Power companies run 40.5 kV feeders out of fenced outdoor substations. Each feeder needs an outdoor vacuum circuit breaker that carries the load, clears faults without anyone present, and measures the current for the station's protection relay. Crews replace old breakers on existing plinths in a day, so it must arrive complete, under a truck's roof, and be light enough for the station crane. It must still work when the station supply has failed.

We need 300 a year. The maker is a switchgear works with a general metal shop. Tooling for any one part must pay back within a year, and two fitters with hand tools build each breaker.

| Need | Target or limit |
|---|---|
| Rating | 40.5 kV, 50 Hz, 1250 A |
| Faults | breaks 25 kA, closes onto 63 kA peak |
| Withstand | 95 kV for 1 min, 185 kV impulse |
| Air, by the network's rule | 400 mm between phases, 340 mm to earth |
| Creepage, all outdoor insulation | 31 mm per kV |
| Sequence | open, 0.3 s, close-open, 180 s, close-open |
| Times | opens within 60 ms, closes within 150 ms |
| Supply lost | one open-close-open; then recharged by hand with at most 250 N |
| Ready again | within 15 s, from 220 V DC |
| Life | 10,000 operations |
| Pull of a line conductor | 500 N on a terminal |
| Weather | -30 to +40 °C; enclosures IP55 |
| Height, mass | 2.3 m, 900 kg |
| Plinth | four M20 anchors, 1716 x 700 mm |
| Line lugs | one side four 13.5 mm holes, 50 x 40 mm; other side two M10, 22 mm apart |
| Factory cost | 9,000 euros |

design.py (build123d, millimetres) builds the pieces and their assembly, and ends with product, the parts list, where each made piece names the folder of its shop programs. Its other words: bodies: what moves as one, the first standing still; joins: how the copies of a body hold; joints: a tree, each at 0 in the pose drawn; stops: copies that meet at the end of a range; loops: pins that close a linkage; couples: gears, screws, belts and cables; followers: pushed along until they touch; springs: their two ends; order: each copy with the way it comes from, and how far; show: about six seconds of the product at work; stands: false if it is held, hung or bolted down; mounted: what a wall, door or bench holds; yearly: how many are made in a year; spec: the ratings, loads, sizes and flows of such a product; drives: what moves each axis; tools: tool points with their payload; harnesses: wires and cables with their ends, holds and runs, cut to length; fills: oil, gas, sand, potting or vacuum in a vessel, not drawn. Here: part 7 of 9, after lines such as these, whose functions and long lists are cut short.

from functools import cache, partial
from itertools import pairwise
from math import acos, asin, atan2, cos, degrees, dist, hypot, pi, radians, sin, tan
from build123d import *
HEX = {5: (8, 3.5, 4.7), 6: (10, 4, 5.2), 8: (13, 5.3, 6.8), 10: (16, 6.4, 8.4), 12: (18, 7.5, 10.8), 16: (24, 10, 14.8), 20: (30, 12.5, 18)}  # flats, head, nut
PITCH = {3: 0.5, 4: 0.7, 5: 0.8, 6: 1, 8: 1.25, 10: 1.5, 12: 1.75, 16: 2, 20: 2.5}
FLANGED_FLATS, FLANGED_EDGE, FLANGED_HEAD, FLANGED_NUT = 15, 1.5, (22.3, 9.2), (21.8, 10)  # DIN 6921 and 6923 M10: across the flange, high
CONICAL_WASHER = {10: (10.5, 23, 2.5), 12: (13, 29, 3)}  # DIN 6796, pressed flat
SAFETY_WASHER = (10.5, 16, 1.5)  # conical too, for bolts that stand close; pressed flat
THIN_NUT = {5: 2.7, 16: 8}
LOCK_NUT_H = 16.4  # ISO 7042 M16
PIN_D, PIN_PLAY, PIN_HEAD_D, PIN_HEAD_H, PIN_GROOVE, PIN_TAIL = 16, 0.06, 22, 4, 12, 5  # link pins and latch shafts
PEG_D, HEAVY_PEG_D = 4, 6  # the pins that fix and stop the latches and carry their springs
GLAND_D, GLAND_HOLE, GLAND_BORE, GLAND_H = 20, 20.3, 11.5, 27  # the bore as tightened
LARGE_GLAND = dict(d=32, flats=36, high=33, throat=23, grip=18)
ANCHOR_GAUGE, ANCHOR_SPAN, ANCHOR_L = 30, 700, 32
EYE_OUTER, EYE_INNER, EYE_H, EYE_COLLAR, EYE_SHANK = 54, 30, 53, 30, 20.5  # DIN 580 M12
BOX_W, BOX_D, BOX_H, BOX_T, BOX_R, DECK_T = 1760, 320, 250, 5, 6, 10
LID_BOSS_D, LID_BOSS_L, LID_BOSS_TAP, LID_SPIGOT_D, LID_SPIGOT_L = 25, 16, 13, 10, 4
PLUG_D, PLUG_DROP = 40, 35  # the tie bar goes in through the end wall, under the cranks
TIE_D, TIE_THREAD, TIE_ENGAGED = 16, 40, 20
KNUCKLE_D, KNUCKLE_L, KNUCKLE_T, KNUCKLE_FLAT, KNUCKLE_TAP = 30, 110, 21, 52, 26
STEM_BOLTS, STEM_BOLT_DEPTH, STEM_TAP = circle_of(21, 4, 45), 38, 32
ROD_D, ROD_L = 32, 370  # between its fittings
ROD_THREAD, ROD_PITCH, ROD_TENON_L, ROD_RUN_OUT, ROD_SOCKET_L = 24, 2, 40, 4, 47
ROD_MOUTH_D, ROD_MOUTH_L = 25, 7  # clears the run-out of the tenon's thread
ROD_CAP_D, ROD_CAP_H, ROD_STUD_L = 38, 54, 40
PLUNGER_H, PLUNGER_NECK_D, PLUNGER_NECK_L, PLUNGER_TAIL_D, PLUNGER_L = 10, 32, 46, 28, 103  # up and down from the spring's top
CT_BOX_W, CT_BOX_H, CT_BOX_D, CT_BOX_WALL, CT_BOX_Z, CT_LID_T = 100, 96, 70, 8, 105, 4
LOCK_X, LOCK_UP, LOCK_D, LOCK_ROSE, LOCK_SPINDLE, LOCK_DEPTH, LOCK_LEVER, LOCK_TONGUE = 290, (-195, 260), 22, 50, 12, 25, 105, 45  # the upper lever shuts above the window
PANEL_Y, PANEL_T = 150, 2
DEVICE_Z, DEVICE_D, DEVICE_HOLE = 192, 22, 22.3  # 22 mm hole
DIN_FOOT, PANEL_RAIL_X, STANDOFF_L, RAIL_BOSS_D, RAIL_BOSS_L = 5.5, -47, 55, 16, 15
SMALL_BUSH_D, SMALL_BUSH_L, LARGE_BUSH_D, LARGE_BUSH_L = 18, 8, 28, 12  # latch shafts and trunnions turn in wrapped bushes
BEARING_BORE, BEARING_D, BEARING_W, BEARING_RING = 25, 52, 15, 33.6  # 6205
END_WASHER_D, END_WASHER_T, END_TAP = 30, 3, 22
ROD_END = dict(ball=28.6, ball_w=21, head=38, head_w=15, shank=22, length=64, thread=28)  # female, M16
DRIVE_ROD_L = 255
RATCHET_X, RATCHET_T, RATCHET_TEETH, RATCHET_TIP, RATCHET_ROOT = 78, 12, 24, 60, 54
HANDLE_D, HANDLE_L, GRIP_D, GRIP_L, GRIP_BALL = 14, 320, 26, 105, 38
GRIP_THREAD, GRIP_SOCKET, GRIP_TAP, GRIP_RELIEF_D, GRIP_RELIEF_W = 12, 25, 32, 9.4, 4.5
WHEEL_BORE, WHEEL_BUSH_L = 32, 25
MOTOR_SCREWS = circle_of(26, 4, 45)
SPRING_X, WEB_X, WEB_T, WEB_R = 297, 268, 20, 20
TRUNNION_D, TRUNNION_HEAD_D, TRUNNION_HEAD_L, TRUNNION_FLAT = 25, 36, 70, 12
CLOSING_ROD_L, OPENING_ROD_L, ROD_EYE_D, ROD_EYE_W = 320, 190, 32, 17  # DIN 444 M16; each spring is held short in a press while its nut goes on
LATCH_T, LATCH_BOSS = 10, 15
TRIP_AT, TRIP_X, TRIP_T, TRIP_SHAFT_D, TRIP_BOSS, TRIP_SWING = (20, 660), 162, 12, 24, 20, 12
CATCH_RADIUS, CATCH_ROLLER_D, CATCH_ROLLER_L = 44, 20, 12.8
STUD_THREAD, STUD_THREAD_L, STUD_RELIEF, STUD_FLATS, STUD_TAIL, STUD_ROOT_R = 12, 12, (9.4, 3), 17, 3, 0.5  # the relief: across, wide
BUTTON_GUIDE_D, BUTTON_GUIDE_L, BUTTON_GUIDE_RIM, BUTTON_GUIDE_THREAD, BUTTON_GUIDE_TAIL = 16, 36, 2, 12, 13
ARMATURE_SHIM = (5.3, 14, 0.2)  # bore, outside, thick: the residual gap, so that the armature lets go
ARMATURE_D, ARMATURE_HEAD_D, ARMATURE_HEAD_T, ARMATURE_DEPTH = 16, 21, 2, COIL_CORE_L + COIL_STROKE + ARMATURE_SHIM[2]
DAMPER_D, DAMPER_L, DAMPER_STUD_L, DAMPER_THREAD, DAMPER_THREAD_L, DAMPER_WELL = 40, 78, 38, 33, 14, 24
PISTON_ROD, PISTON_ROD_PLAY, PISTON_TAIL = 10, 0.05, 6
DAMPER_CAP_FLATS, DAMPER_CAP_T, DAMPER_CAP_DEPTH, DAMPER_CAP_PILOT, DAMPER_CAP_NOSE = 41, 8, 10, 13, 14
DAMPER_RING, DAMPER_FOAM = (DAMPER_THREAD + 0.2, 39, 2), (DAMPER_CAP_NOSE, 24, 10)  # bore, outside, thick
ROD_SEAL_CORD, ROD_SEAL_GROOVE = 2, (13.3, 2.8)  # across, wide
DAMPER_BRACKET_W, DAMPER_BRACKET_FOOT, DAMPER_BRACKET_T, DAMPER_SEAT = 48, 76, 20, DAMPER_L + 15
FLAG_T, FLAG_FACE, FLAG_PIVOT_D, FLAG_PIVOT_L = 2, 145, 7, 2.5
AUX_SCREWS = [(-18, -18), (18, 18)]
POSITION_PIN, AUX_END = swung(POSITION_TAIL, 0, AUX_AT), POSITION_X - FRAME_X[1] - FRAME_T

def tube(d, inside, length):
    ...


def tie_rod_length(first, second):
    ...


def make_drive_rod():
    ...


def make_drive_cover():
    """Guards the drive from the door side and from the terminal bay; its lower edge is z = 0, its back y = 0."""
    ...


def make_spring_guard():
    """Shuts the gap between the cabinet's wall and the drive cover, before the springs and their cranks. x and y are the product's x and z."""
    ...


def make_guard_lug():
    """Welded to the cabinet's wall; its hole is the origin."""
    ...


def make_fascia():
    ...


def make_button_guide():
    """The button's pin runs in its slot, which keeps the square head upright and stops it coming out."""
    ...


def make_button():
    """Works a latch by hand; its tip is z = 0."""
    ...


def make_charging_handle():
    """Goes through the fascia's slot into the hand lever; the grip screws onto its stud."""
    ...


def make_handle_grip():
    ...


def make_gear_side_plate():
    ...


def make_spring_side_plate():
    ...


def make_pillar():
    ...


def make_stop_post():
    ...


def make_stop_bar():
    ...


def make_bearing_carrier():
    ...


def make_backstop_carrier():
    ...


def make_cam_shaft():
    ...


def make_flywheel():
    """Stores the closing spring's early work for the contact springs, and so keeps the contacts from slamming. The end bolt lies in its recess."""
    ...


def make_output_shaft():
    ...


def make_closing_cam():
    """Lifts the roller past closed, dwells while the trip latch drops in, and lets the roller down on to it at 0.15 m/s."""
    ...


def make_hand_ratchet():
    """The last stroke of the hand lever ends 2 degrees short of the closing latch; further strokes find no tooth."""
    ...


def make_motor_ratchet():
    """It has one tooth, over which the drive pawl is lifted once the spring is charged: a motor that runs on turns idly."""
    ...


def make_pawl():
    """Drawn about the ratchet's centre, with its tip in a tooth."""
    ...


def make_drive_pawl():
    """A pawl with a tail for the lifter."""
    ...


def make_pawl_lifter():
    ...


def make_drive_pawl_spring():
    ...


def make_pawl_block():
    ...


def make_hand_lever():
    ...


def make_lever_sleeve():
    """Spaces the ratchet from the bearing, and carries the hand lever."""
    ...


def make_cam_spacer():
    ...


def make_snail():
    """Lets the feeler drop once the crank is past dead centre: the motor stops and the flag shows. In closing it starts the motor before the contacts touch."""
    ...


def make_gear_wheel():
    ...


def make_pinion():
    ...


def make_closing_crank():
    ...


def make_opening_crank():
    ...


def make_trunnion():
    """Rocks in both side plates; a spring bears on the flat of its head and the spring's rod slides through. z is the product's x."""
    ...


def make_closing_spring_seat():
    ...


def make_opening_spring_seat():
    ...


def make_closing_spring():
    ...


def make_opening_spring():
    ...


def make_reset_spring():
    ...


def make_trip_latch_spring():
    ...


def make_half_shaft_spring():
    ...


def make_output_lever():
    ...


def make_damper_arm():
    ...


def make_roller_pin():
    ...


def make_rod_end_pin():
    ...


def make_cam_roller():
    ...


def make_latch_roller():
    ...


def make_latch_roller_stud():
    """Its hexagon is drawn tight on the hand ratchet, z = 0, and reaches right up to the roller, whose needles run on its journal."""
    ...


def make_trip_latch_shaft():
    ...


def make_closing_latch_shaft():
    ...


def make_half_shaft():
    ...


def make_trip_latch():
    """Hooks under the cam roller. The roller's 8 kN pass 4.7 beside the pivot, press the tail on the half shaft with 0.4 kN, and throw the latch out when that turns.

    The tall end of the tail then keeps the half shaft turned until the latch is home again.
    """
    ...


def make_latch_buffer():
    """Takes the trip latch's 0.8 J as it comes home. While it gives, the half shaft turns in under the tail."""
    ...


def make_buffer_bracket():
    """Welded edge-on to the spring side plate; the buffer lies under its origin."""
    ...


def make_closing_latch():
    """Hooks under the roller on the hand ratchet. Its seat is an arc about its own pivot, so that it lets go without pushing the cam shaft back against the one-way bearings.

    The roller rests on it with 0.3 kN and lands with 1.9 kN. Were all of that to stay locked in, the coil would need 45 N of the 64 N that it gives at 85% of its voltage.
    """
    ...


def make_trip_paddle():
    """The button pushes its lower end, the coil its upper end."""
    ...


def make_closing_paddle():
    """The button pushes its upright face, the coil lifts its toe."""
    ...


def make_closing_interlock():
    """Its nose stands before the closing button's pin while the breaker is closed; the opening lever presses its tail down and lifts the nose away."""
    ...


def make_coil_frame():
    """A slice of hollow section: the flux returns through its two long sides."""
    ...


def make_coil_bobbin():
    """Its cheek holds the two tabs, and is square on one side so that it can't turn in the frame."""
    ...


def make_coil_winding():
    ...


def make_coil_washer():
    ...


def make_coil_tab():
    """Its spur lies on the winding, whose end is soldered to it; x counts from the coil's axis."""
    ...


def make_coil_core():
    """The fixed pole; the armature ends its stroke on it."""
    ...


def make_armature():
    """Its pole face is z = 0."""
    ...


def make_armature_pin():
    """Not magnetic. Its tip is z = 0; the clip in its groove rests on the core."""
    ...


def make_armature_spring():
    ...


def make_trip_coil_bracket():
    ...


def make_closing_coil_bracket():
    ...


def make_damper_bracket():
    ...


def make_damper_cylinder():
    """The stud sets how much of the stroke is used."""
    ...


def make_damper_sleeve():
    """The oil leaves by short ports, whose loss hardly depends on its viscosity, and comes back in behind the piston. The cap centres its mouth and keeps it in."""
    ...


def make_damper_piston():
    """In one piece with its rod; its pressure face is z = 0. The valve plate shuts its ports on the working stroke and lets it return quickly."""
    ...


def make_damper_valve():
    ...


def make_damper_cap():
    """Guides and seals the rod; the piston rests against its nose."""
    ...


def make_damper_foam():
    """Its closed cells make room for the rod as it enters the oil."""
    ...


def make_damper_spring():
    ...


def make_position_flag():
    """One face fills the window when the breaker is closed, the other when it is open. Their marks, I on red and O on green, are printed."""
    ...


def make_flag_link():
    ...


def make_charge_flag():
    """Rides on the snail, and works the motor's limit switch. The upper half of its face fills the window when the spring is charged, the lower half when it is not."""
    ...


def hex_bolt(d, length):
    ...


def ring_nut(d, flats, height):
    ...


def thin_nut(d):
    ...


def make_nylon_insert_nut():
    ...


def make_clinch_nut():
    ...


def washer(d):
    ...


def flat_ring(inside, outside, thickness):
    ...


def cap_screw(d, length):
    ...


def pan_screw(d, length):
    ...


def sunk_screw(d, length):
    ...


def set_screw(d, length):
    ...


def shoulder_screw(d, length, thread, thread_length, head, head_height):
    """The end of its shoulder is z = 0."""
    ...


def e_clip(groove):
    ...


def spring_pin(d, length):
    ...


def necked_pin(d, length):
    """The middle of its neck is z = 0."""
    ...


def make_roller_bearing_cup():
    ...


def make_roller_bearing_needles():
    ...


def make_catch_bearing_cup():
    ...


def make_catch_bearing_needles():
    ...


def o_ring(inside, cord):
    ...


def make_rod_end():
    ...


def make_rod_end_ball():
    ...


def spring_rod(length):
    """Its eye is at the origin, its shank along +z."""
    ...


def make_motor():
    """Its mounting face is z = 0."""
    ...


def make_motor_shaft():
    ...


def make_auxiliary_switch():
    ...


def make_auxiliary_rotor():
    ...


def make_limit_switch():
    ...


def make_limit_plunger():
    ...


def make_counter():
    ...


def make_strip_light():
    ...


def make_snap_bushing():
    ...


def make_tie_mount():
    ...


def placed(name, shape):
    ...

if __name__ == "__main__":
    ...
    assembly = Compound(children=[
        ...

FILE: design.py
        *placed("Charging handle", make_charging_handle()),  # Charging handle
        *placed("Handle grip", make_handle_grip()),  # Handle grip
        *placed("Drive cover", make_drive_cover()),  # Drive cover
        *placed("Fascia", make_fascia()),  # Fascia
        *placed("Drive cover screw", pan_screw(4, 8)),  # Drive cover screw
        *placed("Spring guard", make_spring_guard()),  # Spring guard
        *placed("Guard lug", make_guard_lug()),  # Guard lug
        *placed("Button guide", make_button_guide()),  # Button guide
        *placed("Button guide nut", thin_nut(16)),  # Button guide nut
        *placed("Trip button", make_button()),  # Trip button
        *placed("Closing button", make_button()),  # Closing button
        *placed("Button pin", spring_pin(PEG_D, 20)),  # Button pin
        *placed("Counter", make_counter()),  # Counter
        *placed("Strip light", make_strip_light()),  # Strip light
        *placed("Light screw", pan_screw(4, 8)),  # Light screw
        *placed("Clinch nut", make_clinch_nut()),  # Clinch nut
        *placed("Gear side plate", make_gear_side_plate()),  # Gear side plate
        *placed("Spring side plate", make_spring_side_plate()),  # Spring side plate
        *placed("Small bush", tube(SMALL_BUSH_D, PIN_D, SMALL_BUSH_L)),  # Small bush
        *placed("Large bush", tube(LARGE_BUSH_D, TRUNNION_D, LARGE_BUSH_L)),  # Large bush
        *placed("Snap bushing", make_snap_bushing()),  # Snap bushing
        *placed("Tie mount", make_tie_mount()),  # Tie mount
        *placed("Tie mount screw", pan_screw(4, 10)),  # Tie mount screw
        *placed("Drive bolt", hex_bolt(10, 30)),  # Drive bolt
        *placed("Pillar", make_pillar()),  # Pillar
        *placed("Stop post", make_stop_post()),  # Stop post

        *placed("Stop bar", make_stop_bar()),  # Stop bar
        *placed("Gear side bolt", hex_bolt(8, 20)),  # Gear side bolt
        *placed("Spring side bolt", hex_bolt(8, 20)),  # Spring side bolt
        *placed("Bearing carrier", make_bearing_carrier()),  # Bearing carrier
        *placed("Backstop carrier", make_backstop_carrier()),  # Backstop carrier
        *placed("Carrier screw", hex_bolt(6, 16)),  # Carrier screw
        *placed("Bearing outer ring", tube(BEARING_D, BEARING_RING + 0.1, BEARING_W)),  # Bearing outer ring
        *placed("Bearing inner ring", tube(BEARING_RING, BEARING_BORE, BEARING_W)),  # Bearing inner ring
        *placed("Backstop outer ring", tube(BEARING_D, BEARING_RING + 0.1, BEARING_W)),  # Backstop outer ring
        *placed("Backstop inner ring", tube(BEARING_RING, BEARING_BORE, BEARING_W)),  # Backstop inner ring
        *placed("Roller bearing outer ring", tube(BEARING_D, BEARING_RING + 0.1, BEARING_W)),  # Roller bearing outer ring
        *placed("Roller bearing inner ring", tube(BEARING_RING, BEARING_BORE, BEARING_W)),  # Roller bearing inner ring
        *placed("Cam shaft", make_cam_shaft()),  # Cam shaft
        *placed("Closing cam", make_closing_cam()),  # Closing cam
        *placed("Cam spacer", make_cam_spacer()),  # Cam spacer
        *placed("Snail", make_snail()),  # Snail
        *placed("Hand ratchet", make_hand_ratchet()),  # Hand ratchet
        *placed("Motor ratchet", make_motor_ratchet()),  # Motor ratchet
        *placed("Flywheel", make_flywheel()),  # Flywheel
        *placed("Lever sleeve", make_lever_sleeve()),  # Lever sleeve
        *placed("Hand lever", make_hand_lever()),  # Hand lever
        *placed("Latch roller stud", make_latch_roller_stud()),  # Latch roller stud
        *placed("Latch roller clip", e_clip(8)),  # Latch roller clip
        *placed("Latch roller", make_latch_roller()),  # Latch roller
        *placed("Latch roller cup", make_catch_bearing_cup()),  # Latch roller cup
        *placed("Latch roller needles", make_catch_bearing_needles()),  # Latch roller needles
        *placed("Gear wheel", make_gear_wheel()),  # Gear wheel
        *placed("Wheel bush", tube(WHEEL_BORE, BEARING_BORE, WHEEL_BUSH_L)),  # Wheel bush
        *placed("Shaft end washer", tube(END_WASHER_D, 8.4, END_WASHER_T)),  # Shaft end washer
        *placed("Shaft end bolt", hex_bolt(8, 20)),  # Shaft end bolt
        *placed("Pawl", make_pawl()),  # Pawl
        *placed("Drive pawl", make_drive_pawl()),  # Drive pawl
        *placed("Drive pawl spring", make_drive_pawl_spring()),  # Drive pawl spring
        *placed("Pawl lifter", make_pawl_lifter()),  # Pawl lifter
        *placed("Lifter bolt", hex_bolt(8, 20)),  # Lifter bolt
        *placed("Pawl block", make_pawl_block()),  # Pawl block
        *placed("Pawl screw", shoulder_screw(10, 10, 8, 13, 16, 7)),  # Pawl screw
        *placed("Pawl peg", necked_pin(PEG_D, 16)),  # Pawl peg
        *placed("Pawl anchor", necked_pin(PEG_D, 30)),  # Pawl anchor
        *placed("Reset spring", make_reset_spring()),  # Reset spring
        *placed("Motor", make_motor()),  # Motor
        *placed("Motor shaft", make_motor_shaft()),  # Motor shaft
        *placed("Motor screw", cap_screw(5, 16)),  # Motor screw
        *placed("Pinion", make_pinion()),  # Pinion
        *placed("Pinion screw", set_screw(5, 8)),  # Pinion screw
        *placed("Output shaft", make_output_shaft()),  # Output shaft
        *placed("Output lever", make_output_lever()),  # Output lever
        *placed("Damper arm", make_damper_arm()),  # Damper arm
        *placed("Roller pin", make_roller_pin()),  # Roller pin
        *placed("Cam roller", make_cam_roller()),  # Cam roller
        *placed("Cam roller cup", make_roller_bearing_cup()),  # Cam roller cup
        *placed("Cam roller needles", make_roller_bearing_needles()),  # Cam roller needles
        *placed("Rod end pin", make_rod_end_pin()),  # Rod end pin
        *placed("Rod end", make_rod_end()),  # Rod end
        *placed("Rod end ball", make_rod_end_ball()),  # Rod end ball
        *placed("Drive rod", make_drive_rod()),  # Drive rod
        *placed("Drive rod nut", thin_nut(16)),  # Drive rod nut
        *placed("Closing crank", make_closing_crank()),  # Closing crank
        *placed("Opening crank", make_opening_crank()),  # Opening crank
        *placed("Spring crank pin", spring_pin(6, 2 * WEB_R)),  # Spring crank pin
        *placed("Spring rod screw", shoulder_screw(16, 20, 12, 18, 24, 11)),  # Spring rod screw
        *placed("Trunnion", make_trunnion()),  # Trunnion
        *placed("Trunnion clip", e_clip(12)),  # Trunnion clip
        *placed("Closing spring rod", spring_rod(CLOSING_ROD_L)),  # Closing spring rod
        *placed("Closing spring seat", make_closing_spring_seat()),  # Closing spring seat
        *placed("Closing spring", make_closing_spring()),  # Closing spring
        *placed("Closing spring nut", ring_nut(16, HEX[16][0], LOCK_NUT_H)),  # Closing spring nut
        *placed("Opening spring rod", spring_rod(OPENING_ROD_L)),  # Opening spring rod
        *placed("Opening spring seat", make_opening_spring_seat()),  # Opening spring seat
        *placed("Opening spring", make_opening_spring()),  # Opening spring
        *placed("Opening spring nut", ring_nut(16, HEX[16][0], LOCK_NUT_H)),  # Opening spring nut
        *placed("Trip latch shaft", make_trip_latch_shaft()),  # Trip latch shaft
        *placed("Half shaft", make_half_shaft()),  # Half shaft
        *placed("Closing latch shaft", make_closing_latch_shaft()),  # Closing latch shaft
        *placed("Trip latch", make_trip_latch()),  # Trip latch
        *placed("Trip latch pin", spring_pin(PEG_D, 2 * TRIP_BOSS)),  # Trip latch pin
        *placed("Trip latch peg", necked_pin(HEAVY_PEG_D, 60)),  # Trip latch peg
        *placed("Trip latch spring", make_trip_latch_spring()),  # Trip latch spring
        *placed("Half shaft spring", make_half_shaft_spring()),  # Half shaft spring
        *placed("Latch buffer", make_latch_buffer()),  # Latch buffer
        *placed("Buffer bracket", make_buffer_bracket()),  # Buffer bracket
        *placed("Closing latch", make_closing_latch()),  # Closing latch
        *placed("Latch shaft clip", e_clip(12)),  # Latch shaft clip
        *placed("Trip paddle", make_trip_paddle()),  # Trip paddle
        *placed("Closing paddle", make_closing_paddle()),  # Closing paddle
        *placed("Cross pin", spring_pin(PEG_D, 2 * LATCH_BOSS)),  # Cross pin
        *placed("Reset peg", necked_pin(HEAVY_PEG_D, 40)),  # Reset peg
        *placed("Reset anchor", necked_pin(HEAVY_PEG_D, 20)),  # Reset anchor
        *placed("Stop pin", spring_pin(HEAVY_PEG_D, 24)),  # Stop pin
        *placed("Closing interlock", make_closing_interlock()),  # Closing interlock
        *placed("Interlock washer", washer(16)),  # Interlock washer
        *placed("Interlock peg", necked_pin(PEG_D, 20)),  # Interlock peg
        *placed("Interlock anchor", necked_pin(PEG_D, 60)),  # Interlock anchor
        *placed("Interlock spring", make_reset_spring()),  # Interlock spring
        *placed("Coil frame", make_coil_frame()),  # Coil frame
        *placed("Coil bobbin", make_coil_bobbin()),  # Coil bobbin
        *placed("Coil winding", make_coil_winding()),  # Coil winding
        *placed("Coil washer", make_coil_washer()),  # Coil washer
        *placed("Coil tab", make_coil_tab()),  # Coil tab
        *placed("Coil bush", tube(SMALL_BUSH_D, ARMATURE_D, SMALL_BUSH_L)),  # Coil bush
        *placed("Coil core", make_coil_core()),  # Coil core
        *placed("Coil core screw", pan_screw(4, 8)),  # Coil core screw
        *placed("Armature", make_armature()),  # Armature
        *placed("Armature pin", make_armature_pin()),  # Armature pin
        *placed("Armature clip", e_clip(4)),  # Armature clip
        *placed("Armature shim", flat_ring(*ARMATURE_SHIM)),  # Armature shim
        *placed("Armature spring", make_armature_spring()),  # Armature spring
        *placed("Coil screw", sunk_screw(4, 10)),  # Coil screw
        *placed("Trip coil bracket", make_trip_coil_bracket()),  # Trip coil bracket
        *placed("Closing coil bracket", make_closing_coil_bracket()),  # Closing coil bracket
        *placed("Damper cylinder", make_damper_cylinder()),  # Damper cylinder
        *placed("Damper sleeve", make_damper_sleeve()),  # Damper sleeve
        *placed("Damper spring", make_damper_spring()),  # Damper spring
        *placed("Damper piston", make_damper_piston()),  # Damper piston
        *placed("Damper valve", make_damper_valve()),  # Damper valve
        *placed("Damper valve clip", e_clip(8)),  # Damper valve clip
        *placed("Damper sealing ring", flat_ring(*DAMPER_RING)),  # Damper sealing ring
        *placed("Damper cap", make_damper_cap()),  # Damper cap
        *placed("Damper O-ring", o_ring(PISTON_ROD, ROD_SEAL_CORD)),  # Damper O-ring
        *placed("Damper foam", make_damper_foam()),  # Damper foam
        *placed("Damper nut", thin_nut(16)),  # Damper nut
        *placed("Damper bracket", make_damper_bracket()),  # Damper bracket
        *placed("Auxiliary switch", make_auxiliary_switch()),  # Auxiliary switch
        *placed("Auxiliary rotor", make_auxiliary_rotor()),  # Auxiliary rotor
        *placed("Auxiliary screw", cap_screw(5, 16)),  # Auxiliary screw
        *placed("Position flag", make_position_flag()),  # Position flag
        *placed("Position flag screw", pan_screw(4, 8)),  # Position flag screw
        *placed("Flag link", make_flag_link()),  # Flag link
        *placed("Flag pivot", shoulder_screw(FLAG_PIVOT_D, FLAG_PIVOT_L, 5, 7, 11, 2.7)),  # Flag pivot
        *placed("Flag pivot nut", thin_nut(5)),  # Flag pivot nut
        *placed("Charge flag", make_charge_flag()),  # Charge flag
        *placed("Limit switch", make_limit_switch()),  # Limit switch
        *placed("Limit plunger", make_limit_plunger()),  # Limit plunger
        *placed("Limit switch screw", cap_screw(3, 25)),  # Limit switch screw
        *placed("Limit switch washer", washer(3)),  # Limit switch washer
        *placed("Limit switch nut", make_nylon_insert_nut()),  # Limit switch nut
    ])


# ---------------------------------------------------------------- product: pieces

MILD, S355, SHEET, C45, SPRING = "mild steel S235", "structural steel S355", "steel DC01", "steel C45", "spring steel"
ALLOY, CASE, STAINLESS, CAST = "alloy steel 42CrMo4", "case-hardening steel 16MnCr5", "stainless steel 304L", "aluminium A356"
HK1616, HK1012 = "drawn cup needle bearing HK1616, 16 x 22 x 16", "drawn cup needle bearing HK1012, 10 x 14 x 12"
CUP_STEEL, NEEDLE_STEEL = "case-hardened sheet steel", "bearing steel 100Cr6 needles in a steel cage"
AL6061, AL7075 = "aluminium 6061-T6", "aluminium 7075-T6"
COPPER, OFHC, BRASS, EPDM = "copper ETP", "copper OFHC", "brass C360", "rubber EPDM"
GREY, FLANGE_GREY, GLAZE, RESIN = "#c6d5e3 paint", "#b8bdc4 paint", "#451b15 plastic", "#b22e12 plastic"
PHASE_PAINT = {"A": "#f0c419 paint", "B": "#2f9068 paint", "C": "#d8262c paint"}
ZINC, YELLOW_ZINC, BLACKENED, BRIGHT = "zinc steel", "yellow zinc steel", "blackened steel", "stainless steel"
RUBBER, BLACK, GREY_PLASTIC = "black rubber", "black plastic", "light grey plastic"

MOTOR = "planetary gear motor 62 mm, 220 V DC 70 W, 25 rpm, 20 N m"
AUXILIARY = "rotary auxiliary switch, 6 NO + 6 NC, changing over within 30 degrees, 220 V DC 2 A"
LIMIT = "V3 changeover limit microswitch with blow-out magnet, 250 V DC 5 A, travel 2.2"
ROD_END_UNIT = "rod end ISO 12240-4 K, bore 16, female M16"
BACKSTOP = "one-way ball bearing with sprags CSK 25, 25 x 52 x 15, 85 N m"
BARREL_ROLLERS = "self-aligning barrel roller bearing 20205, 25 x 52 x 15"
HEATER = "anti-condensation heater 230 V 50 W with thermal cut-out"
THERMOSTAT = "panel thermostat and hygrostat 48 x 48, 230 V 2 W, relay 3 A"
BREAKER = "circuit breaker 2-pole C6 230 V AC, 250 V DC, 2.5 modules wide, for a 35 mm rail"
MOTOR_BREAKER = BREAKER.replace("C6", "C0.5")  # a stalled motor's 2 A trip it within seconds
PUSH_BUTTON = "push button 22 mm with 1 NO contact block, 220 V DC 1 A"  # it only makes a coil's current, which the auxiliary switch breaks
SELECTOR = "selector switch 22 mm, local or remote, 1 NO + 1 NC"
LAMP = "signal lamp 22 mm, LED, 220 V DC, red, screw terminals"
TOGGLE = "miniature toggle switch 250 V 3 A, bush M6 x 0.75"
GLAND = "nylon cable gland M20 x 1.5 for 7 to 13 mm"
PLUGGED_GLAND = f"{GLAND}, with sealing plug"
LARGE_PLUGGED_GLAND = "nylon cable gland M32 x 1.5 for 11 to 21 mm, with sealing plug"
TERMINALS = "4-way rail terminal 4 mm2 32 A"
END_CLAMP = "screw end clamp for a 35 mm rail"
BREATHER = "pressure compensation vent M40 x 1.5, IP55"
HINGE = "lift-off weld-on hinge 14 x 80 with brass ring"
LOCK_NUT = "all-metal prevailing torque nut ISO 7042 M16, class 8"
SMALL_BUSH = "wrapped plain bush 16 x 18 x 8, PTFE lined"
LOCK = "quarter-turn lever handle lock for a 22 mm hole, grip 25, keyed"


def made(folder, material, finish, **more):
    return {"folder": folder, "material": material, "finish": finish, **more}


def standard(code, **more):
    return {"bought": code, **more}


def bought(name, material, finish, grams, **more):
    return {"bought": name, "material": material, "finish": finish, "grams": grams, **more}


def conical_washer_unit(d):
    inside, outside, thickness = CONICAL_WASHER[d]
    return bought(f"conical spring washer M{d}, DIN 6796, {inside} x {outside} x {thickness}", SPRING, ZINC, {10: 6.5, 12: 12.4}[d])


def safety_washer_unit():
    inside, outside, thickness = SAFETY_WASHER
    return bought(f"conical safety washer VS M10, {inside} x {outside} x {thickness}", SPRING, ZINC, 1.3)


def flange_bolt_unit(length, grams):
    return bought(f"hex flange bolt M10 x {length}, class 8.8, zinc plated, DIN 6921", "steel, class 8.8", ZINC, grams, threads=[thread(10, -3, -length)])


def flange_nut_unit():
    return bought("flange nut M10, smooth, class 8, zinc plated, DIN 6923", "steel, class 8", ZINC, 13, threads=[tapped(10, 0, FLANGED_NUT[1])])


def pin_unit(d, length):
    return bought(f"slotted spring pin ISO 8752 {d} x {length}, heavy duty", SPRING, BLACKENED, round(0.004 * d**2 * length, 1))


def peg_unit(d, length):
    return bought(f"grooved pin with neck DIN 1469 C {d} x {length}, hardened and tempered", ALLOY, BLACKENED, round(0.006 * d**2 * length, 1))


def thread(d, z0, z1, at=(0, 0), pitch=None, male=True, left=False):
    return {"male": male, "d": d, "pitch": pitch or PITCH[d], "from": [*at, z0], "to": [*at, z1]} | ({"left": True} if left else {})


def tapped(*sizes, **more):
    return thread(*sizes, **more, male=False)


def threaded_ends(length, left=False):
    return [thread(TIE_D, 0, TIE_THREAD), thread(TIE_D, length - TIE_THREAD, length, left=left)]


GLAND_THREAD = [thread(GLAND_D, 0, -8, pitch=1.5)]

PIECES = {
    # stand and shelf
    "Long floor rail": made("long_floor_rail", MILD, GREY),
    "End floor rail": made("end_floor_rail", MILD, GREY),
    "Inner floor rail": made("inner_floor_rail", MILD, GREY),
    "Leg": made("leg", MILD, GREY),
    "Short top rail": made("short_top_rail", MILD, GREY),
    "Long top rail": made("long_top_rail", MILD, GREY),
    "Cable bar": made("cable_bar", MILD, GREY),
    "Shelf": made("shelf", MILD, GREY),
    "Shelf rib": made("shelf_rib", MILD, GREY),
    "Mirrored shelf rib": made("mirrored_shelf_rib", MILD, GREY),
    "Anchor stud": bought("foundation anchor M20, the part above the plinth", MILD, ZINC, 80, threads=[thread(20, 0, -ANCHOR_L)]),
    "Anchor washer": standard("ISO7089 M20"),
    "Anchor nut": standard("ISO4032 M20"),
    "Earth bolt": standard("ISO4017 M12x25"),
    "Earth washer": standard("ISO7089 M12"),
    "Earth nut": standard("ISO4032 M12"),
    "Shelf bolt": standard("ISO4017 M12x30"),
    "M12 washer": standard("ISO7089 M12"),
    "M12 nut": standard("ISO4032 M12"),
    "Box bolt": standard("ISO4017 M12x30"),
    "Eye bolt": bought("eye bolt DIN580 M12, 340 kg, steel C15E, zinc-plated", MILD, ZINC, 163, threads=[thread(12, 0, -EYE_SHANK)]),
    # linkage box
    "Trough": made("trough", S355, GREY),
    "Box end": made("box_end", MILD, GREY),
    "Deck": made("deck", MILD, GREY),
    "Lifting lug": made("lifting_lug", MILD, GREY),
    "Post": made("post", MILD, GREY),
    "Pivot post": made("pivot_post", S355, GREY),
    "Box gasket": made("box_gasket", "foam", RUBBER),
    "Box cover": made("box_cover", MILD, GREY),
    "Cover stop": made("cover_stop", MILD, GREY),
    "Box cover screw": standard("ISO4017 M6x20"),
    "Cover boss": made("cover_boss", MILD, GREY, threads=[tapped(6, 0, LID_BOSS_TAP)]),
    "Blanking plug": bought("blanking plug M40 x 1.5, nylon, IP68", "pa6", GREY_PLASTIC, 16, threads=[thread(PLUG_D, 0, -10, pitch=1.5)]),
    "Deck breather": bought("hooded breather M20 x 1.5, IP55", "pa6", BLACK, 45, threads=[thread(GLAND_D, 0, -DECK_T, pitch=1.5)]),
    "Box heater": bought(HEATER, "aluminium 6061", "aluminium", 520),
    "Box heater screw": standard("ISO7045 M5x35"),
    "Box rail": bought("slotted DIN rail 35 x 7.5, 150 long", MILD, YELLOW_ZINC, 50),
    "M5 pan screw": standard("ISO7045 M5x10"),
    "Box terminal": bought(TERMINALS, "pa66", GREY_PLASTIC, 38),
    "Box end stop": bought(END_CLAMP, "pa66", GREY_PLASTIC, 7),
    "Box lacing bar": made("lacing_bar", MILD, GREY),
    "Crank hub": made("crank_hub", S355, YELLOW_ZINC),
    "Crank arm": made("crank_arm", S355, YELLOW_ZINC),
    "Crank bush": bought("oil-filled bronze collar bush 16 x 22 x 16, collar 28 x 3", "bronze", "bronze", 23.6),
    "Pivot pin": made("pivot_pin", ALLOY, ZINC),
    "Pivot clip": standard("DIN6799 12"),
    "Tie pin": made("link_pin", C45, ZINC),
    "Tie clip": standard("DIN6799 12"),
    "Crank pin": made("link_pin", C45, ZINC),
    "Crank clip": standard("DIN6799 12"),
    "Cup pin": made("link_pin", C45, ZINC),
    "Cup clip": standard("DIN6799 12"),
    "Pole link": made("pole_link", C45, YELLOW_ZINC),
    "Tie knuckle": made("tie_knuckle", C45, YELLOW_ZINC, threads=[tapped(TIE_D, side * KNUCKLE_L / 2, side * (KNUCKLE_L / 2 - KNUCKLE_TAP), left=side < 0) for side in (-1, 1)]),
    "Long tie rod": made("long_tie_rod", C45, "copper", threads=threaded_ends(tie_rod_length("C", "B"), left=True)),
    "Short tie rod": made("short_tie_rod", C45, "copper", threads=threaded_ends(tie_rod_length("B", "drive"), left=True)),
    "Middle tie rod": made("middle_tie_rod", C45, "copper", threads=threaded_ends(tie_rod_length("drive", "A"), left=True)),
    "Tie lock nut": standard("ISO4035 M16"),
    "Left-hand lock nut": bought("thin hexagon nut DIN 439 M16, left-hand", C45, ZINC, 18, threads=[tapped(TIE_D, 0, THIN_NUT[TIE_D], left=True)]),
    # poles
    "Pole base C": made("pole_base", MILD, PHASE_PAINT["C"]),
    "Pole base B": made("pole_base", MILD, PHASE_PAINT["B"]),
    "Pole base A": made("pole_base", MILD, PHASE_PAINT["A"]),
    "Middle housing C": made("middle_housing", CAST, PHASE_PAINT["C"]),
    "Middle housing B": made("middle_housing", CAST, PHASE_PAINT["B"]),
    "Middle housing A": made("middle_housing", CAST, PHASE_PAINT["A"]),
    "Top cap C": made("top_cap", CAST, PHASE_PAINT["C"]),
    "Top cap B": made("top_cap", CAST, PHASE_PAINT["B"]),
    "Top cap A": made("top_cap", CAST, PHASE_PAINT["A"]),
    "Link bar C": made("link_bar", COPPER, PHASE_PAINT["C"]),
    "Link bar B": made("link_bar", COPPER, PHASE_PAINT["B"]),
    "Link bar A": made("link_bar", COPPER, PHASE_PAINT["A"]),
    "Base sleeve": made("base_sleeve", MILD, GREY),
    "Liner bush": bought("wrapped plain bush 60 x 65 x 30, PTFE lined", "bronze", "bronze", 110),
    "Cup O-ring": standard("ORING 59x3"),
    "Desiccant": bought("perforated aluminium desiccant canister 22 x 45, 10 g of molecular sieve", "aluminium 3003-H14", "aluminium", 15),
    "Porcelain": made("porcelain", "porcelain", GLAZE),
    "Flange": made("flange", CAST, FLANGE_GREY),
    "Cement": made("cement", "cement", "#8d8d88 plastic"),
    "Cement sealant": made("cement_sealant", "cast polyurethane", "#b9b9b4 plastic"),
    "O-ring": standard("ORING 200x5"),
    "Porcelain O-ring": standard("ORING 150x4"),
    "Base bolt": flange_bolt_unit(30, 32.6),
    "Flange bolt": flange_bolt_unit(40, 37.7),
    "Flange nut": flange_nut_unit(),
    "Stem shim": made("stem_shim", COPPER, "tin"),
    "Stem plate": made("stem_plate", STAINLESS, BRIGHT),
    "Conical washer": conical_washer_unit(10),
    "Stem bolt": standard("ISO4017 M10x50"),
    "Stem cover": made("stem_cover", AL6061, "aluminium"),
    "Stem cover O-ring": standard("ORING 76x2.5"),
    "Stem cover screw": standard("ISO7045 M5x12"),
    "Envelope": made("envelope", "ceramic Al2O3", "white plastic"),
    "Seal ring": made("seal_ring", "nickel alloy Kovar", BRIGHT),
    "Top end plate": made("top_end_plate", STAINLESS, BRIGHT),
    "Bottom end plate": made("bottom_end_plate", STAINLESS, BRIGHT),
    "Fixed stem": made("fixed_stem", OFHC, "copper"),
    "Moving stem": made("moving_stem", OFHC, "copper", threads=[tapped(16, 0, STEM_TAP)]),
    "Fixed contact": made("fixed_contact", "copper-chromium contact", "copper"),
    "Moving contact": made("moving_contact", "copper-chromium contact", "copper"),
    "Vapour shield": made("vapour_shield", STAINLESS, BRIGHT),
    "Shield ring": made("shield_ring", STAINLESS, BRIGHT),
    "End shield": made("end_shield", STAINLESS, BRIGHT),
    "Getter": bought("zirconium alloy getter on a stainless ring, 48 x 62 x 0.5", STAINLESS, "bare steel", 4.8),
    "Bellows": made("bellows", "stainless steel 316L", BRIGHT),
    "Bellows shield": made("bellows_shield", STAINLESS, BRIGHT),
    "Stem guide": made("stem_guide", "acetal (POM)", "white plastic"),
    "Guide screw": standard("ISO4762 M5x20"),
    "Key screw": standard("ISO4762 M6x30"),
    "Potting": made("potting", "silicone", "#b9b9b4 plastic"),
    "Potting cushion": made("potting_cushion", "foam", RUBBER),  # closed-cell silicone sponge
    "Stem clamp": made("stem_clamp", AL6061, "silver"),
    "Clamp bolt": standard("ISO4017 M10x50"),
    "M10 nut": standard("ISO4032 M10"),
    "Flexible link": bought("laminated copper flexible 48 x 6 of 0.05 foils, 630 A, press-welded angled ends, one a palm 90 wide, tinned", COPPER, "tin", 450),
    "Link plate": made("link_plate", MILD, ZINC),
    "Inner link bolt": standard("ISO4017 M10x45"),
    "Palm plate": made("palm_plate", MILD, ZINC),
    "Outer link bolt": standard("ISO4762 M10x35"),
    "Safety washer": safety_washer_unit(),
    "Rod cap": made("rod_cap", AL7075, "aluminium", threads=[thread(16, ROD_CAP_H + ROD_RUN_OUT, ROD_CAP_H + ROD_STUD_L), tapped(ROD_THREAD, ROD_MOUTH_L, ROD_SOCKET_L, pitch=ROD_PITCH)]),
    "Stem lock nut": standard("ISO4035 M16"),
    "Insulating rod": made("insulating_rod", "pultruded GRP", "#b7c48a plastic", threads=[thread(ROD_THREAD, z + way * ROD_RUN_OUT, z + way * ROD_TENON_L, pitch=ROD_PITCH) for z, way in ((0, -1), (ROD_L, 1))]),
    "Rod jacket": made("rod_jacket", "silicone HTV", "#8a8f94 plastic"),
    "Rod plunger": made("rod_plunger", AL7075, "aluminium", threads=[tapped(ROD_THREAD, PLUNGER_H - ROD_MOUTH_L, PLUNGER_H - ROD_SOCKET_L, pitch=ROD_PITCH)]),
    "Plunger O-ring": standard("ORING 24x2.5"),
    "Wipe pin": made("wipe_pin", ALLOY, BLACKENED),
    "Contact spring": made("contact_spring", SPRING, BLACKENED),
    "Spring cup": made("spring_cup", C45, ZINC),
    "Bimetal plate": bought("copper-clad aluminium transition plate 80 x 80 x 1, four holes 13.5", "aluminium 1350", "copper", 26),
    "Pad bolt": standard("ISO4017 M12x50"),
    "Large washer": standard("ISO7093 M12"),
    "Pad lock washer": conical_washer_unit(12),
    # current transformers
    "CT body": made("ct_body", "cast epoxy", RESIN),
    "Primary leg": made("primary_leg", COPPER, "tin"),
    "Primary bar": made("primary_bar", COPPER, "copper"),
    "Core saddle": made("core_saddle", MILD, ZINC),
    "CT screen": made("ct_screen", AL6061, "aluminium"),
    "Screen screw": standard("ISO10642 M4x16"),
    "Core earthing pin": bought("slotted spring pin ISO 8752 5 x 16, heavy duty", SPRING, BLACKENED, 1.6),
    "CT core": made("ct_core", "grain-oriented electrical steel", "bare steel"),
    "CT winding": made("ct_winding", "copper winding", "copper"),
    "Near secondary lead": made("near_secondary_lead", COPPER, "copper"),
    "Far secondary lead": made("far_secondary_lead", COPPER, "copper"),
    "CT line terminal": made("ct_terminal", COPPER, "tin"),
    "CT link terminal": made("ct_link_terminal", COPPER, "tin"),
    "Foot insert": made("foot_insert", BRASS, "brass"),
    "Terminal insert": made("terminal_insert", BRASS, "brass"),
    "Gland insert": made("gland_insert", BRASS, "brass", threads=[tapped(GLAND_D, 0, CT_BOX_WALL, pitch=1.5)]),
    "Secondary screw": standard("ISO7045 M5x8"),
    "CT lid gasket": made("ct_lid_gasket", EPDM, RUBBER),
    "CT box lid": made("ct_box_lid", MILD, GREY),
    "CT lid screw": standard("ISO7045 M5x12"),
    "CT gland": bought(GLAND, "pa6", GREY_PLASTIC, 12.8, threads=GLAND_THREAD),
    "CT base plate": made("ct_base_plate", MILD, ZINC),
    "CT foot bolt": standard("ISO4017 M12x25"),
    "CT plate bolt": standard("ISO4017 M12x30"),
    "CT terminal bolt": standard("ISO4017 M10x45"),
    "M10 washer": standard("ISO7089 M10"),
    # cabinet and door
    "Cabinet shell": made("cabinet_shell", SHEET, GREY),
    "Cabinet floor": made("cabinet_floor", SHEET, GREY),
    "Cabinet roof": made("cabinet_roof", SHEET, GREY),
    "Door frame": made("door_frame", SHEET, GREY),
    "Door": made("door", SHEET, GREY),
    "Door rail": made("door_rail", MILD, GREY),
    "Door stile": made("door_stile", MILD, GREY),
    "Door gasket": made("door_gasket", "foam", RUBBER),
    "Cabinet bolt": standard("ISO4017 M10x25"),
    "Roof grommet": bought("rubber grommet for a 25 mm hole, 25 x 19, 2.5 mm panel", EPDM, RUBBER, 3.1),
    "Wall lacing bar": made("lacing_bar", MILD, GREY),
    "Floor lacing bar": made("lacing_bar", MILD, GREY),
    "Roof lacing bar": made("lacing_bar", MILD, GREY),
    "Roof boss": made("rail_boss", MILD, GREY),
    "Service frame": made("service_frame", MILD, GREY),
    "Service gasket": made("service_gasket", "foam", RUBBER),
    "Service cover": made("service_cover", SHEET, GREY),
    "Service screw": bought("pan head sealing screw M5 x 14, with an O-ring under its head, A2", "stainless steel 304", BRIGHT, 3.6, threads=[thread(5, 0, -14)]),
    "Wall breather": bought(BREATHER, "pa6", BLACK, 45, threads=[thread(PLUG_D, 0, -9, pitch=1.5)]),
    "Wall breather nut": bought(BREATHER, "pa6", BLACK, 6, threads=[tapped(PLUG_D, 0, 6, pitch=1.5)]),
    "Floor gland": bought(PLUGGED_GLAND, "pa6", GREY_PLASTIC, 12.8, threads=GLAND_THREAD),
    "Floor gland nut": bought(PLUGGED_GLAND, "pa6", GREY_PLASTIC, 2, threads=[tapped(GLAND_D, 0, 6, pitch=1.5)]),
    "Floor gland plug": bought(PLUGGED_GLAND, "pa6", GREY_PLASTIC, 2.5),  # gripped by the seal inside its gland
    "Large gland": bought(LARGE_PLUGGED_GLAND, "pa6", GREY_PLASTIC, 30, threads=[thread(LARGE_GLAND["d"], 0, -8, pitch=1.5)]),
    "Large gland nut": bought(LARGE_PLUGGED_GLAND, "pa6", GREY_PLASTIC, 4.5, threads=[tapped(LARGE_GLAND["d"], 0, 6, pitch=1.5)]),
    "Large gland plug": bought(LARGE_PLUGGED_GLAND, "pa6", GREY_PLASTIC, 8),
    "Wall gland": bought(GLAND, "pa6", GREY_PLASTIC, 12.8, threads=GLAND_THREAD),
    "Wall gland nut": bought(GLAND, "pa6", GREY_PLASTIC, 2, threads=[tapped(GLAND_D, 0, 6, pitch=1.5)]),
    "Shelf gland": bought(GLAND, "pa6", GREY_PLASTIC, 12.8, threads=GLAND_THREAD),
    "Shelf gland nut": bought(GLAND, "pa6", GREY_PLASTIC, 2, threads=[tapped(GLAND_D, 0, 6, pitch=1.5)]),
    "Hinge pin half": bought(HINGE, MILD, GREY, 57.4),
    "Hinge socket half": bought(HINGE, MILD, GREY, 34.6),
    "Hinge ring": bought(HINGE, "brass", "brass", 0.9),
    "Window seal": bought("glazing rubber, H section for a 2 mm panel and a 3 mm pane, 1370 long", EPDM, RUBBER, 170),
    "Window pane": made("window_pane", "PC", "clear"),
    "Rating plate": made("rating_plate", STAINLESS, BRIGHT),
    "Plate rivet": bought("blind rivet 3 x 6, dome, aluminium, grip 1.5 to 3.5, sealed", "aluminium 5052", "aluminium", 0.25, set=True),
    "Door boss": made("rail_boss", MILD, GREY),
    "Lock body": bought(LOCK, "zinc", "chrome", 160, threads=[thread(LOCK_D, 0, -20, pitch=1.5)]),
    "Lock nut": bought(LOCK, MILD, ZINC, 9, threads=[tapped(LOCK_D, 0, 5, pitch=1.5)]),
    "Lock handle": bought(LOCK, "zinc", "chrome", 210),
    "Lock key": bought(LOCK, "brass", "nickel", 9),
    "Lock tongue": bought(LOCK, MILD, ZINC, 30),
    # controls
    "Control panel": made("control_panel", SHEET, GREY),
    "Panel screw": standard("ISO4017 M6x12"),
    "Panel nut": standard("ISO4032 M6"),
    "Panel boss": made("rail_boss", MILD, GREY),
    "Close push button": bought(PUSH_BUTTON, "pa66", "green plastic", 3.8),
    "Open push button": bought(PUSH_BUTTON, "pa66", "red plastic", 3.8),
    "Push button head": bought(PUSH_BUTTON, "pa66", "chrome", 9.5, threads=[thread(DEVICE_D, 0, -14, pitch=1.5)]),
    "Push button contacts": bought(PUSH_BUTTON, "pa66", GREY_PLASTIC, 22, threads=[tapped(DEVICE_D, -PANEL_T, -15, pitch=1.5)]),
    "Selector": bought(SELECTOR, "pa66", BLACK, 9.5, threads=[thread(DEVICE_D, 0, -14, pitch=1.5)]),
    "Selector knob": bought(SELECTOR, "pa66", BLACK, 9),
    "Selector contacts": bought(SELECTOR, "pa66", GREY_PLASTIC, 32, threads=[tapped(DEVICE_D, -PANEL_T, -15, pitch=1.5)]),
    "Signal lamp": bought(LAMP, "pa66", "red plastic", 18, threads=[thread(DEVICE_D, 0, -14, pitch=1.5)]),
    "Signal lamp nut": bought(LAMP, "pa66", BLACK, 2, threads=[tapped(DEVICE_D, 0, 5, pitch=1.5)]),
    "Thermostat": bought(THERMOSTAT, "pc", BLACK, 140),
    "Light switch": bought(TOGGLE, "brass", "nickel", 5, threads=[thread(6, -PANEL_T, 5, pitch=0.75)]),
    "Light switch nut": bought(TOGGLE, "brass", "nickel", 0.4, threads=[tapped(6, 0, 1.6, pitch=0.75)]),
    "Legend plate": made("legend_plate", "ABS", "white plastic"),
    "Escutcheon": made("escutcheon", SHEET, GREY),
    "Panel rail": bought("slotted DIN rail 35 x 7.5, 250 long", MILD, ZINC, 84),
    "Wall rail": bought("slotted DIN rail 35 x 7.5, 250 long", MILD, ZINC, 84),
    "Rail standoff": bought("hexagon standoff M5 x 55, tapped through", "brass", "nickel", 16, threads=[tapped(5, 0, STANDOFF_L)]),
    "Miniature breaker": bought(BREAKER, "pa66", "white plastic", 135),
    "Breaker handle": bought(BREAKER, "pa66", "blue plastic", 5.5),
    "Motor breaker": bought(MOTOR_BREAKER, "pa66", "white plastic", 135),
    "Motor breaker handle": bought(MOTOR_BREAKER, "pa66", "blue plastic", 5.5),
    "Outlet": bought("modular socket outlet 230 V 10 A with earth, for a 35 mm rail", "pa66", "white plastic", 70),
    "Rail boss": made("rail_boss", MILD, GREY),
    "Earth bar": made("earth_bar", COPPER, "tin"),
    "Earth bar screw": standard("ISO7045 M5x16"),
    "Earth lug screw": standard("ISO7045 M5x8"),
    "Control terminal": bought(TERMINALS, "pa66", GREY_PLASTIC, 38),
    "Secondary terminal": bought(f"{TERMINALS}, with shorting links", "pa66", GREY_PLASTIC, 44),
    "Relay": bought("relay 220 V DC 1.5 W, 4 changeover contacts 10 A, with rail socket", "pa66", BLACK, 95),
    "End stop": bought(END_CLAMP, "pa66", GREY_PLASTIC, 7),
    "Cabinet heater": bought(HEATER, "aluminium 6061", "aluminium", 520),
    "Cabinet heater screw": standard("ISO7045 M5x35"),
    "Heater nut": standard("ISO4032 M5"),
    "Charging handle": made("charging_handle", ALLOY, "chrome", threads=[thread(GRIP_THREAD, HANDLE_L - GRIP_SOCKET + GRIP_RELIEF_W, HANDLE_L)]),
    "Handle grip": made("handle_grip", "acetal (POM)", "white plastic", threads=[tapped(GRIP_THREAD, 0, GRIP_TAP)]),
    "Drive cover": made("drive_cover", SHEET, GREY),
    "Fascia": made("fascia", SHEET, "white paint"),
    "Drive cover screw": standard("ISO7045 M4x8"),
    "Spring guard": made("spring_guard", SHEET, "black paint"),
    "Guard lug": made("guard_lug", MILD, GREY),
    "Button guide": made("button_guide", BRASS, "nickel", threads=[thread(BUTTON_GUIDE_D, 0, -BUTTON_GUIDE_THREAD)]),
    "Button guide nut": standard("ISO4035 M16"),
    "Trip button": made("button", AL6061, "red paint"),
    "Closing button": made("button", AL6061, "green paint"),
    "Button pin": pin_unit(PEG_D, 20),
    "Counter": bought("snap-in impulse counter, 5 digits, 220 V DC 1 W", "pc", BLACK, 25),
    "Strip light": bought("LED cabinet light 230 V 5 W, 300 long", "pc", "white plastic", 110),
    "Light screw": standard("ISO7045 M4x8"),
    "Clinch nut": standard("CLINCH M4"),
    # spring drive
    "Gear side plate": made("gear_side_plate", MILD, YELLOW_ZINC),
    "Spring side plate": made("spring_side_plate", MILD, YELLOW_ZINC),
    "Small bush": bought(SMALL_BUSH, "bronze", "bronze", 3.2),
    "Large bush": bought("wrapped plain bush 25 x 28 x 12, PTFE lined", "bronze", "bronze", 11.3),
    "Snap bushing": bought("nylon snap bushing for a 25 mm hole, bore 22, 8 mm panel", "PA6", "black plastic", 2, flexible=True),
    "Tie mount": bought("screw-on cable tie mount 22 x 15, M4", "pa66", "white plastic", 1.8),
    "Tie mount screw": standard("ISO7045 M4x10"),
    "Drive bolt": standard("ISO4017 M10x30"),
    "Pillar": made("pillar", C45, YELLOW_ZINC),
    "Stop post": made("stop_post", C45, YELLOW_ZINC),
    "Stop bar": made("stop_bar", ALLOY, BLACKENED),
    "Gear side bolt": standard("ISO4017 M8x20"),
    "Spring side bolt": standard("ISO4017 M8x20"),
    "Bearing carrier": made("bearing_carrier", C45, YELLOW_ZINC),
    "Backstop carrier": made("backstop_carrier", C45, YELLOW_ZINC),
    "Carrier screw": standard("ISO4017 M6x16"),
    "Bearing outer ring": standard("BEARING 6205"),
    "Bearing inner ring": standard("BEARING 6205"),
    "Backstop outer ring": bought(BACKSTOP, "bearing steel 100Cr6", "bright steel", 100),
    "Backstop inner ring": bought(BACKSTOP, "bearing steel 100Cr6", "bright steel", 40),
    "Roller bearing outer ring": bought(BARREL_ROLLERS, "bearing steel 100Cr6", "bright steel", 95),
    "Roller bearing inner ring": bought(BARREL_ROLLERS, "bearing steel 100Cr6", "bright steel", 40),
    "Cam shaft": made("cam_shaft", ALLOY, BLACKENED),
    "Closing cam": made("closing_cam", CASE, BLACKENED),
    "Cam spacer": made("cam_spacer", MILD, YELLOW_ZINC),
    "Snail": made("snail", C45, BLACKENED),

    "Hand ratchet": made("hand_ratchet", ALLOY, BLACKENED, threads=[tapped(STUD_THREAD, 0, RATCHET_T, (CATCH_RADIUS, 0))]),
    "Motor ratchet": made("motor_ratchet", ALLOY, BLACKENED),
    "Flywheel": made("flywheel", C45, YELLOW_ZINC),
    "Lever sleeve": made("lever_sleeve", BRASS, "brass"),
    "Hand lever": made("hand_lever", C45, YELLOW_ZINC),
    "Latch roller stud": made("latch_roller_stud", CASE, BLACKENED, threads=[thread(STUD_THREAD, -STUD_RELIEF[1], -STUD_THREAD_L)]),
    "Latch roller clip": standard("DIN6799 8"),
    "Latch roller": made("latch_roller", CASE, BLACKENED),
    "Latch roller cup": bought(HK1012, CUP_STEEL, "bright steel", 2.64),
    "Latch roller needles": bought(HK1012, NEEDLE_STEEL, "bright steel", 2.16),
    "Gear wheel": made("gear_wheel", C45, BLACKENED),
    "Wheel bush": bought("sintered bush 25 x 32 x 25", "bronze", "bronze", 52),
    "Shaft end washer": bought("shaft end washer 8.4 x 30 x 3", MILD, ZINC, 15),
    "Shaft end bolt": standard("ISO4017 M8x20"),
    "Pawl": made("pawl", ALLOY, BLACKENED),
    "Drive pawl": made("drive_pawl", ALLOY, BLACKENED),
    "Drive pawl spring": made("drive_pawl_spring", SPRING, ZINC),
    "Pawl lifter": made("pawl_lifter", C45, YELLOW_ZINC),
    "Lifter bolt": standard("ISO4017 M8x20"),
    "Pawl block": made("pawl_block", S355, YELLOW_ZINC),
    "Pawl screw": bought("shoulder screw 10 x 10, M8, ISO 7379, 12.9", ALLOY, BLACKENED, 20.4, threads=[thread(8, 0, -13)]),
    "Pawl peg": peg_unit(PEG_D, 16),
    "Pawl anchor": peg_unit(PEG_D, 30),
    "Reset spring": made("reset_spring", SPRING, ZINC),
    "Motor": bought(MOTOR, MILD, "black paint", 2400, threads=[tapped(5, 0, -10, at) for at in MOTOR_SCREWS]),
    "Motor shaft": bought(MOTOR, C45, "bare steel", 65),
    "Motor screw": standard("ISO4762 M5x16"),
    "Pinion": made("pinion", C45, BLACKENED),
    "Pinion screw": standard("ISO4026 M5x8"),
    "Output shaft": made("output_shaft", S355, YELLOW_ZINC),
    "Output lever": made("output_lever", S355, YELLOW_ZINC),
    "Damper arm": made("damper_arm", S355, YELLOW_ZINC),
    "Roller pin": made("roller_pin", CASE, BLACKENED),
    "Cam roller": made("cam_roller", CASE, BLACKENED),
    "Cam roller cup": bought(HK1616, CUP_STEEL, "bright steel", 8.8),
    "Cam roller needles": bought(HK1616, NEEDLE_STEEL, "bright steel", 7.2),
    "Rod end pin": made("rod_end_pin", CASE, BLACKENED),
    "Rod end": bought(ROD_END_UNIT, C45, ZINC, 156.8, threads=[tapped(16, -ROD_END["length"], ROD_END["thread"] - ROD_END["length"])]),
    "Rod end ball": bought(ROD_END_UNIT, ALLOY, "chrome", 53.2),
    "Drive rod": made("drive_rod", C45, YELLOW_ZINC, threads=threaded_ends(DRIVE_ROD_L)),
    "Drive rod nut": standard("ISO4035 M16"),
    "Closing crank": made("closing_crank", C45, YELLOW_ZINC),
    "Opening crank": made("opening_crank", C45, YELLOW_ZINC),
    "Spring crank pin": pin_unit(6, 2 * WEB_R),
    "Spring rod screw": bought("shoulder screw 16 x 20, M12, ISO 7379, 12.9", ALLOY, BLACKENED, 83, threads=[thread(12, 0, -18)]),
    "Trunnion": made("trunnion", C45, YELLOW_ZINC),
    "Trunnion clip": standard("DIN6799 12"),
    "Closing spring rod": bought("eye bolt DIN 444 M16 x 320, 8.8", C45, ZINC, 560, threads=[thread(16, CLOSING_ROD_L - 44, CLOSING_ROD_L)]),
    "Closing spring seat": made("closing_spring_seat", MILD, YELLOW_ZINC),
    "Closing spring": made("closing_spring", SPRING, "black paint"),
    "Closing spring nut": bought(LOCK_NUT, C45, ZINC, 38, threads=[tapped(16, 0, LOCK_NUT_H)]),
    "Opening spring rod": bought("eye bolt DIN 444 M16 x 190, 8.8", C45, ZINC, 355, threads=[thread(16, OPENING_ROD_L - 44, OPENING_ROD_L)]),
    "Opening spring seat": made("opening_spring_seat", MILD, YELLOW_ZINC),
    "Opening spring": made("opening_spring", SPRING, "black paint"),
    "Opening spring nut": bought(LOCK_NUT, C45, ZINC, 38, threads=[tapped(16, 0, LOCK_NUT_H)]),
    # latches, coils, damper and flags
    "Trip latch shaft": made("trip_latch_shaft", ALLOY, BLACKENED),
    "Half shaft": made("half_shaft", ALLOY, BLACKENED),
    "Closing latch shaft": made("closing_latch_shaft", ALLOY, BLACKENED),
    "Trip latch": made("trip_latch", CASE, BLACKENED),
    "Trip latch pin": pin_unit(PEG_D, 2 * TRIP_BOSS),
    "Trip latch peg": peg_unit(HEAVY_PEG_D, 60),
    "Trip latch spring": made("trip_latch_spring", SPRING, ZINC),
    "Half shaft spring": made("half_shaft_spring", SPRING, ZINC),
    "Latch buffer": made("latch_buffer", "rubber NBR", RUBBER),
    "Buffer bracket": made("buffer_bracket", MILD, YELLOW_ZINC),
    "Closing latch": made("closing_latch", ALLOY, BLACKENED),
    "Latch shaft clip": standard("DIN6799 12"),
    "Trip paddle": made("trip_paddle", MILD, YELLOW_ZINC),
    "Closing paddle": made("closing_paddle", MILD, YELLOW_ZINC),
    "Cross pin": pin_unit(PEG_D, 2 * LATCH_BOSS),
    "Reset peg": peg_unit(HEAVY_PEG_D, 40),
    "Reset anchor": peg_unit(HEAVY_PEG_D, 20),
    "Stop pin": pin_unit(HEAVY_PEG_D, 24),
    "Closing interlock": made("closing_interlock", S355, YELLOW_ZINC),
    "Interlock washer": standard("ISO7089 M16"),
    "Interlock peg": peg_unit(PEG_D, 20),
    "Interlock anchor": peg_unit(PEG_D, 60),
    "Interlock spring": made("reset_spring", SPRING, ZINC),
    "Coil frame": made("coil_frame", MILD, ZINC),
    "Coil bobbin": made("coil_bobbin", "PA12", "white plastic"),
    "Coil winding": made("coil_winding", "copper winding", "copper"),
    "Coil washer": made("coil_washer", "pressboard", "brown plastic"),
    "Coil tab": made("coil_tab", "brass C260", "tin"),
    "Coil bush": bought(SMALL_BUSH, "bronze", "bronze", 3.2),
    "Coil core": made("coil_core", MILD, ZINC),
    "Coil core screw": standard("ISO7045 M4x8"),
    "Armature": made("armature", MILD, "nickel"),
    "Armature pin": made("armature_pin", "stainless steel 303", BRIGHT),
    "Armature clip": standard("DIN6799 4"),
    "Armature shim": bought("brass shim washer 5.3 x 14 x 0.2", "brass", "brass", 0.2),
    "Armature spring": made("armature_spring", SPRING, ZINC),
    "Coil screw": standard("ISO10642 M4x10"),
    "Trip coil bracket": made("trip_coil_bracket", S355, YELLOW_ZINC),
    "Closing coil bracket": made("closing_coil_bracket", S355, YELLOW_ZINC),
    "Damper cylinder": made("damper_cylinder", C45, BLACKENED, threads=[tapped(DAMPER_THREAD, 0, -DAMPER_THREAD_L, pitch=1.5), thread(16, -DAMPER_L, -DAMPER_L - DAMPER_STUD_L)]),
    "Damper sleeve": made("damper_sleeve", ALLOY, "bare steel"),
    "Damper spring": made("damper_spring", SPRING, "bare steel"),
    "Damper piston": made("damper_piston", ALLOY, "chrome"),
    "Damper valve": made("damper_valve", STAINLESS, BRIGHT),
    "Damper valve clip": standard("DIN6799 8"),
    "Damper sealing ring": bought("flat sealing ring DIN 7603 33 x 39 x 2, copper, for M33", "copper", "copper", 5.9),
    "Damper cap": made("damper_cap", BRASS, "brass", threads=[thread(DAMPER_THREAD, 0, -DAMPER_CAP_DEPTH, pitch=1.5)]),
    "Damper O-ring": standard("ORING 10x2"),
    "Damper foam": made("damper_foam", "foam", RUBBER),
    "Damper nut": standard("ISO4035 M16"),
    "Damper bracket": made("damper_bracket", S355, YELLOW_ZINC, threads=[tapped(16, 0, DAMPER_BRACKET_T)]),
    "Auxiliary switch": bought(AUXILIARY, "pa66", BLACK, 260, threads=[tapped(5, 0, 10, at) for at in AUX_SCREWS]),
    "Auxiliary rotor": bought(AUXILIARY, MILD, ZINC, 38, threads=[tapped(4, AUX_END, AUX_END + 12)]),
    "Auxiliary screw": standard("ISO4762 M5x16"),
